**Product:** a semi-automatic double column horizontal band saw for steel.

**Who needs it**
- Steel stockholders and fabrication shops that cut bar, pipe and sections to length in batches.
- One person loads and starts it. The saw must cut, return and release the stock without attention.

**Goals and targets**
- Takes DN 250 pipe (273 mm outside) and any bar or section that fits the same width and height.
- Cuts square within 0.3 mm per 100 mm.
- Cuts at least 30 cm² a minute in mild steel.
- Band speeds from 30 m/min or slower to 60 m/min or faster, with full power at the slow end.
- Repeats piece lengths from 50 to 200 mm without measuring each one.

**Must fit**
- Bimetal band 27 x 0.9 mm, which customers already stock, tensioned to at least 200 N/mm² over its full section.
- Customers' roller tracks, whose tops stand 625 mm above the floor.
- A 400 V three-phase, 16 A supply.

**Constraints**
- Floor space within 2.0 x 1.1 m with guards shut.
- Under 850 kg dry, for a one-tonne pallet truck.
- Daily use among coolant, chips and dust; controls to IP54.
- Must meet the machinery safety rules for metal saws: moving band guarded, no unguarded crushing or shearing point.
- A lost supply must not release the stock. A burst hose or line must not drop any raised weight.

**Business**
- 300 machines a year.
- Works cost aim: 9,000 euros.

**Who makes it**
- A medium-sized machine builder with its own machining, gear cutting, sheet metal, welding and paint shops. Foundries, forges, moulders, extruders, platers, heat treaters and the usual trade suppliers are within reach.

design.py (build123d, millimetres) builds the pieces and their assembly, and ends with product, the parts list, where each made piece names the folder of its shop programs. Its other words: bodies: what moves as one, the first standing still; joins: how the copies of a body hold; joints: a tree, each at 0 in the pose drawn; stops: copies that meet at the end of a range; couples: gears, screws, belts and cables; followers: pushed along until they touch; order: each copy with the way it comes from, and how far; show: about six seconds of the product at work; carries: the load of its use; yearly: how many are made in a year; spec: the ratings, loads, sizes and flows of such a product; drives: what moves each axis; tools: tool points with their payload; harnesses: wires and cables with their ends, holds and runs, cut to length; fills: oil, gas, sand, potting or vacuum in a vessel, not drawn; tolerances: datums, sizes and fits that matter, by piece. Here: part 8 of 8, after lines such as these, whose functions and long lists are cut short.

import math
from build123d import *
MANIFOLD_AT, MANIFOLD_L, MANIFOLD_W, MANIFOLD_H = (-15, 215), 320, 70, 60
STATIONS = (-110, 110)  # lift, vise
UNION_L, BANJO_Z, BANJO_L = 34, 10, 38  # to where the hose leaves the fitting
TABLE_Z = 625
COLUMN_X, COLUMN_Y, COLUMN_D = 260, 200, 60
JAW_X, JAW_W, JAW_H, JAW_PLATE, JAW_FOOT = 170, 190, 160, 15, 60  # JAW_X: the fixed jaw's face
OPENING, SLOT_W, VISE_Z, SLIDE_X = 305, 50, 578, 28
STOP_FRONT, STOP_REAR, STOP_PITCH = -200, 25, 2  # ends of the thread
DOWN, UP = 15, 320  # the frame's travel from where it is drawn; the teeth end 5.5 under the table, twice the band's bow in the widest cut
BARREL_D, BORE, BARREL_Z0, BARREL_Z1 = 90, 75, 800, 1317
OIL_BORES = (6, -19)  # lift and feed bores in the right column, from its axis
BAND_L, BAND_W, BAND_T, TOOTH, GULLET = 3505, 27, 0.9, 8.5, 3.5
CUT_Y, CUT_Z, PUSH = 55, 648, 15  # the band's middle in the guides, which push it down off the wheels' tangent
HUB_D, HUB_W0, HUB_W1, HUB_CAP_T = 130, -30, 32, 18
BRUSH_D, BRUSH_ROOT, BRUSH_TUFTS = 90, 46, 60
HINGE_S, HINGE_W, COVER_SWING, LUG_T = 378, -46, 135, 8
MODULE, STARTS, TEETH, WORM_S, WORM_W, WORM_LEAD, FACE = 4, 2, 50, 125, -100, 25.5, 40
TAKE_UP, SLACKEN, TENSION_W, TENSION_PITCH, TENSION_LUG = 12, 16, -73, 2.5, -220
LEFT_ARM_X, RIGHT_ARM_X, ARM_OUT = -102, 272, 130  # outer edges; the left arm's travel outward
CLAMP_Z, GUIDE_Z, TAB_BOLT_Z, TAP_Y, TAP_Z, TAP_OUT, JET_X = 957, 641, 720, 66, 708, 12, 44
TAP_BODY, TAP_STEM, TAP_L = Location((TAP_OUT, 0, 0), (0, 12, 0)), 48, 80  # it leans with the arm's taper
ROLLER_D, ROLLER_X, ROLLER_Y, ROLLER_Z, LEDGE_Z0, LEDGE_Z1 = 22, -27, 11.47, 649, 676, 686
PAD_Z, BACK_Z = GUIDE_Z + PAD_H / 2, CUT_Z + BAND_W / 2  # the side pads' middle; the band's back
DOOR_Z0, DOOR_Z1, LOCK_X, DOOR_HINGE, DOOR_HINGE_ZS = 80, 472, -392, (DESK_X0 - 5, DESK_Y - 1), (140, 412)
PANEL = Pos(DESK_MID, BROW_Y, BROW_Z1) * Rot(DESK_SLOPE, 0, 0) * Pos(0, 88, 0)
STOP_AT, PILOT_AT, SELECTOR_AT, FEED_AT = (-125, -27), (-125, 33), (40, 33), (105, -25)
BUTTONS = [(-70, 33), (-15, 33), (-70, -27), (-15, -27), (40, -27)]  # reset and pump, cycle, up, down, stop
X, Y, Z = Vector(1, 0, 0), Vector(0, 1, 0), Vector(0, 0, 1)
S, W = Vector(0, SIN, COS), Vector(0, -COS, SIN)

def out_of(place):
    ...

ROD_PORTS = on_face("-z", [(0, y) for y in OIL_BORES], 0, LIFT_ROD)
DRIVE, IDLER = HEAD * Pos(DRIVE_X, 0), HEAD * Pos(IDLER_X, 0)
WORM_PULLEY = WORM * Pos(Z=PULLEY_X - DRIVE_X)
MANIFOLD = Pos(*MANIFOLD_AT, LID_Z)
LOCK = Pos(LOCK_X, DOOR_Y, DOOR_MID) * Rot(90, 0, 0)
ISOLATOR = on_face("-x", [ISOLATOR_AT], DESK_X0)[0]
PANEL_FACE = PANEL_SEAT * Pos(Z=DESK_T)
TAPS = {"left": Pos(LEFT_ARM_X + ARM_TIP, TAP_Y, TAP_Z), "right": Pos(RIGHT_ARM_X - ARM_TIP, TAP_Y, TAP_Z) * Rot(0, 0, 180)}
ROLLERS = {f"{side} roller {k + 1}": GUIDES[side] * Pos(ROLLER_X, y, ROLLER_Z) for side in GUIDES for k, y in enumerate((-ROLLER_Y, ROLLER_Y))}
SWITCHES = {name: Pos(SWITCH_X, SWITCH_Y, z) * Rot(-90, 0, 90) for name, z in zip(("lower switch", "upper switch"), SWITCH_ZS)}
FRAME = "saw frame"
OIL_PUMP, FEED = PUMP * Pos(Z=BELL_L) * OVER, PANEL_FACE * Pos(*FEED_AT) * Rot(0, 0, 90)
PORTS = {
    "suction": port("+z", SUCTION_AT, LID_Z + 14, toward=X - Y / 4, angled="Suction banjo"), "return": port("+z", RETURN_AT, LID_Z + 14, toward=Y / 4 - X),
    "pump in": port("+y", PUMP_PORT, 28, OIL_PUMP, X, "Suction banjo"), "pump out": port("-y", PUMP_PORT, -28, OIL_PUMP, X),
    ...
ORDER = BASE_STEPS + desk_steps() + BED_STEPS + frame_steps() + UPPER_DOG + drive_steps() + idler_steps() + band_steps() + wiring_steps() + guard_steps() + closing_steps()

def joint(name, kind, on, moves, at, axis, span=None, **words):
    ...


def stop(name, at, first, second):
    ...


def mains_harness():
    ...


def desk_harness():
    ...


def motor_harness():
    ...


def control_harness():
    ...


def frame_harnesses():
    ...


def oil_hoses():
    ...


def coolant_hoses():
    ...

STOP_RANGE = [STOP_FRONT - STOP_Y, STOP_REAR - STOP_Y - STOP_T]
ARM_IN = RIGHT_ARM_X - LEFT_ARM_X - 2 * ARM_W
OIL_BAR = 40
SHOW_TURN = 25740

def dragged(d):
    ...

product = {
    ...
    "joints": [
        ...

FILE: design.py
        joint("door", "hinge", "base", "door", (*DOOR_HINGE, DOOR_HINGE_ZS[0]), -Z, [0, 218], after={"lock": 90}),
        joint("lock", "hinge", "door", "lock", LOCK, -Y, [0, 90], holds_by=["Lock barrel-1", "Lock plug-1"]),
        joint("feed knob", "hinge", "base", "feed knob", FEED, out_of(PANEL), [-150, 150], holds_by=["Feed valve-1", "Feed knob-1"]),
        joint("selector", "hinge", "base", "selector", PANEL_FACE * Pos(*SELECTOR_AT), out_of(PANEL), [-45, 45], holds_by=["Selector body-1", "Selector handle-1"]),
        joint("emergency stop", "slide", "base", "emergency stop", PANEL_FACE * Pos(*STOP_AT), -out_of(PANEL), [0, 5], holds_by=["Stop body-1", "Stop head-1"]),
        joint("isolator", "hinge", "base", "isolator", ISOLATOR, X, [0, 90], holds_by=["Isolator-1", "Isolator knob-1"]),
        *[joint(name, "slide", FRAME, name, at * Pos(0, 12, 12.5), X, [0, 6]) for name, at in SWITCHES.items()]],
    # Dogs, stop pin, motor, guide heads, pads and brush are set with a tool, and the lamp's neck is bent by hand: they are drawn fast, as are the push buttons
    "stops": [
        stop("lift", -DOWN, "Barrel cap-1", "Right column-1"), stop("lift", UP, "Guide sleeve-1", "Piston-1"),
        stop("vise", 0, "Jaw plate-1", "Jaw plate-2"), stop("vise", OPENING, "Vise rod-1", "Vise bottom-1"),
        stop("tension", -SLACKEN, "Idler axle-1", "Idler plate-1"), stop("tension", TAKE_UP, "Idler axle-1", "Idler plate-1"),
        stop("guide arm", -ARM_OUT, "Left arm-1", "Socket screw M8x12-1"), stop("guide arm", ARM_IN, "Left arm-1", "Right arm-1"),
        stop("length stop", STOP_RANGE[0], "Length stop-1", "Handwheel-1"), stop("length stop", STOP_RANGE[1], "Length stop-1", "Stop screw-1"),
        stop("left cover", COVER_SWING, "Left cover-1", "Hinge bracket-1"), stop("right cover", COVER_SWING, "Right cover-1", "Hinge bracket-3")],
    "couples": [
        {"follows": "worm", "drive": "saw motor", "between": ["Worm pulley-1", "Motor pulley-1"], "belt": "V-belt-1"},
        {"follows": "drive wheel", "drive": "worm", "ratio": STARTS / TEETH, "between": ["Worm wheel-1", "Worm-1"]},
        {"follows": "idler wheel", "drive": "drive wheel", "between": ["Idler wheel-1", "Drive wheel-1"], "belt": "Band-1"},
        {"follows": "tension", "drive": "tension screw", "ratio": TENSION_PITCH / 360, "between": ["Tension nut-1", "Tension screw-1"]},
        {"follows": "length stop", "drive": "handwheel", "ratio": STOP_PITCH / 360, "between": ["Length stop-1", "Stop screw-1"]}],
    # The band drags the guide rollers and the brush round; they have no couple
    "followers": [{"joint": name, "between": [f"Switch plunger-{k + 1}", f"Dog-{k + 1}"], "toward": -1} for k, name in enumerate(SWITCHES)],
    "drives": [  # lift at 40 bar, vise at 35, 5.9 L/min; their brakes are the counterbalance and pilot check valves
        {"joint": "lift", "by": ["Right column-1", "Barrel-1"], "rated": 16000, "peak": 17600, "speed": 22, "brake": True},
        {"joint": "vise", "by": ["Vise barrel-1", "Vise rod-1"], "rated": 6200, "peak": 6800, "speed": 50, "brake": True},
        {"joint": "saw motor", "by": ["Saw motor-1", "Saw motor shaft-1"], "rated": 14.6, "peak": 32, "speed": 8580, "brake": False},
        {"joint": "pump", "by": ["Pump motor-1", "Pump motor shaft-1"], "rated": 3.75, "peak": 8, "speed": 8400, "brake": False}],
    "tools": [{"on": "Bed-1", "at": [JAW_X - 150, COLUMN_Y, TABLE_Z], "payload_kg": 550},  # a metre of 300 mm steel bar
              {"on": "Band-1", "at": [JAW_X - 150, CUT_Y, CUT_Z - BAND_W / 2], "payload_kg": 0}],
    # Supplies: 400 V 3~ 50 Hz, 7.5 A, by 4 x 2.5 through the isolator and the D10 breaker; 24 V 5 A from the rail supply, which limits its own current.
    # Saw motor 5 A, pump motor 1.5 A, coolant pump 0.3 A: each a contactor with its overload relay, and 4 x 1.5; the saw motor's runs in conduit.
    # Lift and vise valves, two coils of 1.25 A each; one coil of each is on during the cut: logic relay, 3 x 0.75 each.
    # Emergency stop and both cover switches, in two channels (STOP10 to 13, STOP20 to 23): safety relay. It drops the main contactor, ahead of all three motors, and every coil behind the logic relay.
    # The pump button resets it, through the mirror contacts of the main and saw contactors (START, BACK, RESET). 0 V is earthed at the supply.
    # Logic relay's inputs: buttons, vise selector, stop button (NC) in series with the overload relays (READY), travel switches, the vise's pressure switch (GRIP), band sensor (RUN).
    # Switches, sensor and lamp on the frame: 2 x 0.75 or 4 x 0.5 each to the junction box, then 10 x 0.75 in conduit.
    # The vise travels shut only while its selector is held. Once GRIP is made, CLAMP holds itself on: CLAMP = (SHUT or GRIP) and PUMP and not UNCLAMP.
    # So the pump follows up the jaw through the whole cut; the pilot check holds the grip only after a stop or a power cut.
    # Cycle: with GRIP made, band and coolant start, and the feed once RUN pulses. After the lower switch, band and feed run on for 5 s, until the band has straightened;
    # then they stop and the frame lifts. The upper switch ends the lift and unclamps. If RUN or READY is lost, or GRIP for 0.2 s, band and feed stop.
    # Oil, 5.9 L/min at 40 bar: strainer, pump, P. Lift A reaches the room over the piston through the counterbalance valve, the feed valve, which meters the descent, and the burst valve;
    # lift B reaches the room under it. 6.4 kN from B and 3.4 kN of weight make 22 bar over the piston. The counterbalance valve takes 10, which is 1.3 x what the weight makes;
    # friction and the return line take 3 to 4. The feed valve keeps 9 bar in air and 6 under the 1.2 kN of the heaviest cut; 4 kN at most bears on a stalled band.
    # Vise A unclamps, vise B clamps. T returns through the second strainer.
    # Coolant: pump, distributor, then each guide's tap and the brush; it returns over the deck through the chip screen.
    "harnesses": [mains_harness(), desk_harness(), motor_harness(), control_harness(), *frame_harnesses(), *oil_hoses(), *coolant_hoses()],
    "order": ORDER,
    "show": [
        {"light": True, "move": {"lift": UP, "pump": 2160}, "seconds": 1.5},
        {"move": {"vise": OPENING, "guide arm": -110}, "seconds": 1},
        {"move": {"vise": 200}, "seconds": 0.5},
        {"move": {"lift": -DOWN, "saw motor": SHOW_TURN, "pump": 6480, "brush": dragged(BRUSH_D), **{name: math.copysign(dragged(ROLLER_D), at.position.Y - CUT_Y) for name, at in ROLLERS.items()}},
         "seconds": 3, "steady": True}],
    "fills": [{"in": "Gear case-1", "of": "mineral oil", "litres": 1}],
    "carries": [{"on": ["Bed-1"], "newtons": 5400}],
    "tolerances": {"together": [["Bed", "Left pedestal"]]},  # the reamer goes through the pedestal's foot into the bed once the band is set square
    "spec": {
        "size": [1730, 940, 1345],
        "grams": 720000,
        "volts": 400, "watts": 3000, "ip": 54,
        "work": [{"drive": "lift", "by": "fluid", "out": "lift", "travel": UP + DOWN, "newtons": 2000, "rated": 16000},
                 {"drive": "vise", "by": "fluid", "out": "vise", "travel": OPENING, "newtons": 5500, "rated": 6200},
                 {"drive": "handwheel", "by": "hand", "out": "length stop", "travel": STOP_RANGE[1] - STOP_RANGE[0], "newtons": 50}],
        "loads": [{"in": "Barrel-1", "bar": OIL_BAR}, {"in": "Vise barrel-1", "bar": OIL_BAR}, {"in": "Manifold-1", "bar": OIL_BAR},
                  {"on": "Idler axle-1", "newtons": 11000, "way": X, "at": IDLER.position},
                  {"on": "Jaw plate-2", "newtons": 6800, "way": X, "at": [JAW_X, COLUMN_Y, TABLE_Z + 150]}],
        "flows": [{"of": "oil", "bar": OIL_BAR, "in": (PORTS["raise"][1] * Pos(BANJO_L - 2, 0, BANJO_Z)).position, "out": [COLUMN_X, COLUMN_Y - OIL_BORES[0], BARREL_Z1 - DOWN / 2], "bore": 6},
                  {"of": "coolant", "bar": 0.3, "in": (TAPS["left"] * TAP_BODY * Pos(Z=TAP_L - 2)).position, "out": [LEFT_ARM_X + JET_X, CUT_Y, BACK_Z + 3], "bore": 2.5}],
        "mates": [["Manifold-1", "NG6 subplate", (MANIFOLD * Pos(STATIONS[0], 0, MANIFOLD_H)).position, Z], ["Motor shelf-1", "IEC 100L base"], ["Motor pulley-1", "keyed hub 28"],
                  ["Worm pulley-1", "keyed hub 28"], ["Worm-1", "keyed shaft 28", WORM_PULLEY.position, X],
                  ["Drive wheel-1", "keyed hub 45", (DRIVE * Pos(Z=HUB_W0)).position, -W], ["Output shaft-1", "keyed shaft 45", (DRIVE * Pos(Z=HUB_W0)).position, W], ["Right column-1", "G1/4 port", ROD_PORTS[0].position, -Z],
                  ["Control panel-1", "22 hole", (PANEL_FACE * Pos(*BUTTONS[0])).position, out_of(PANEL)]]},
}
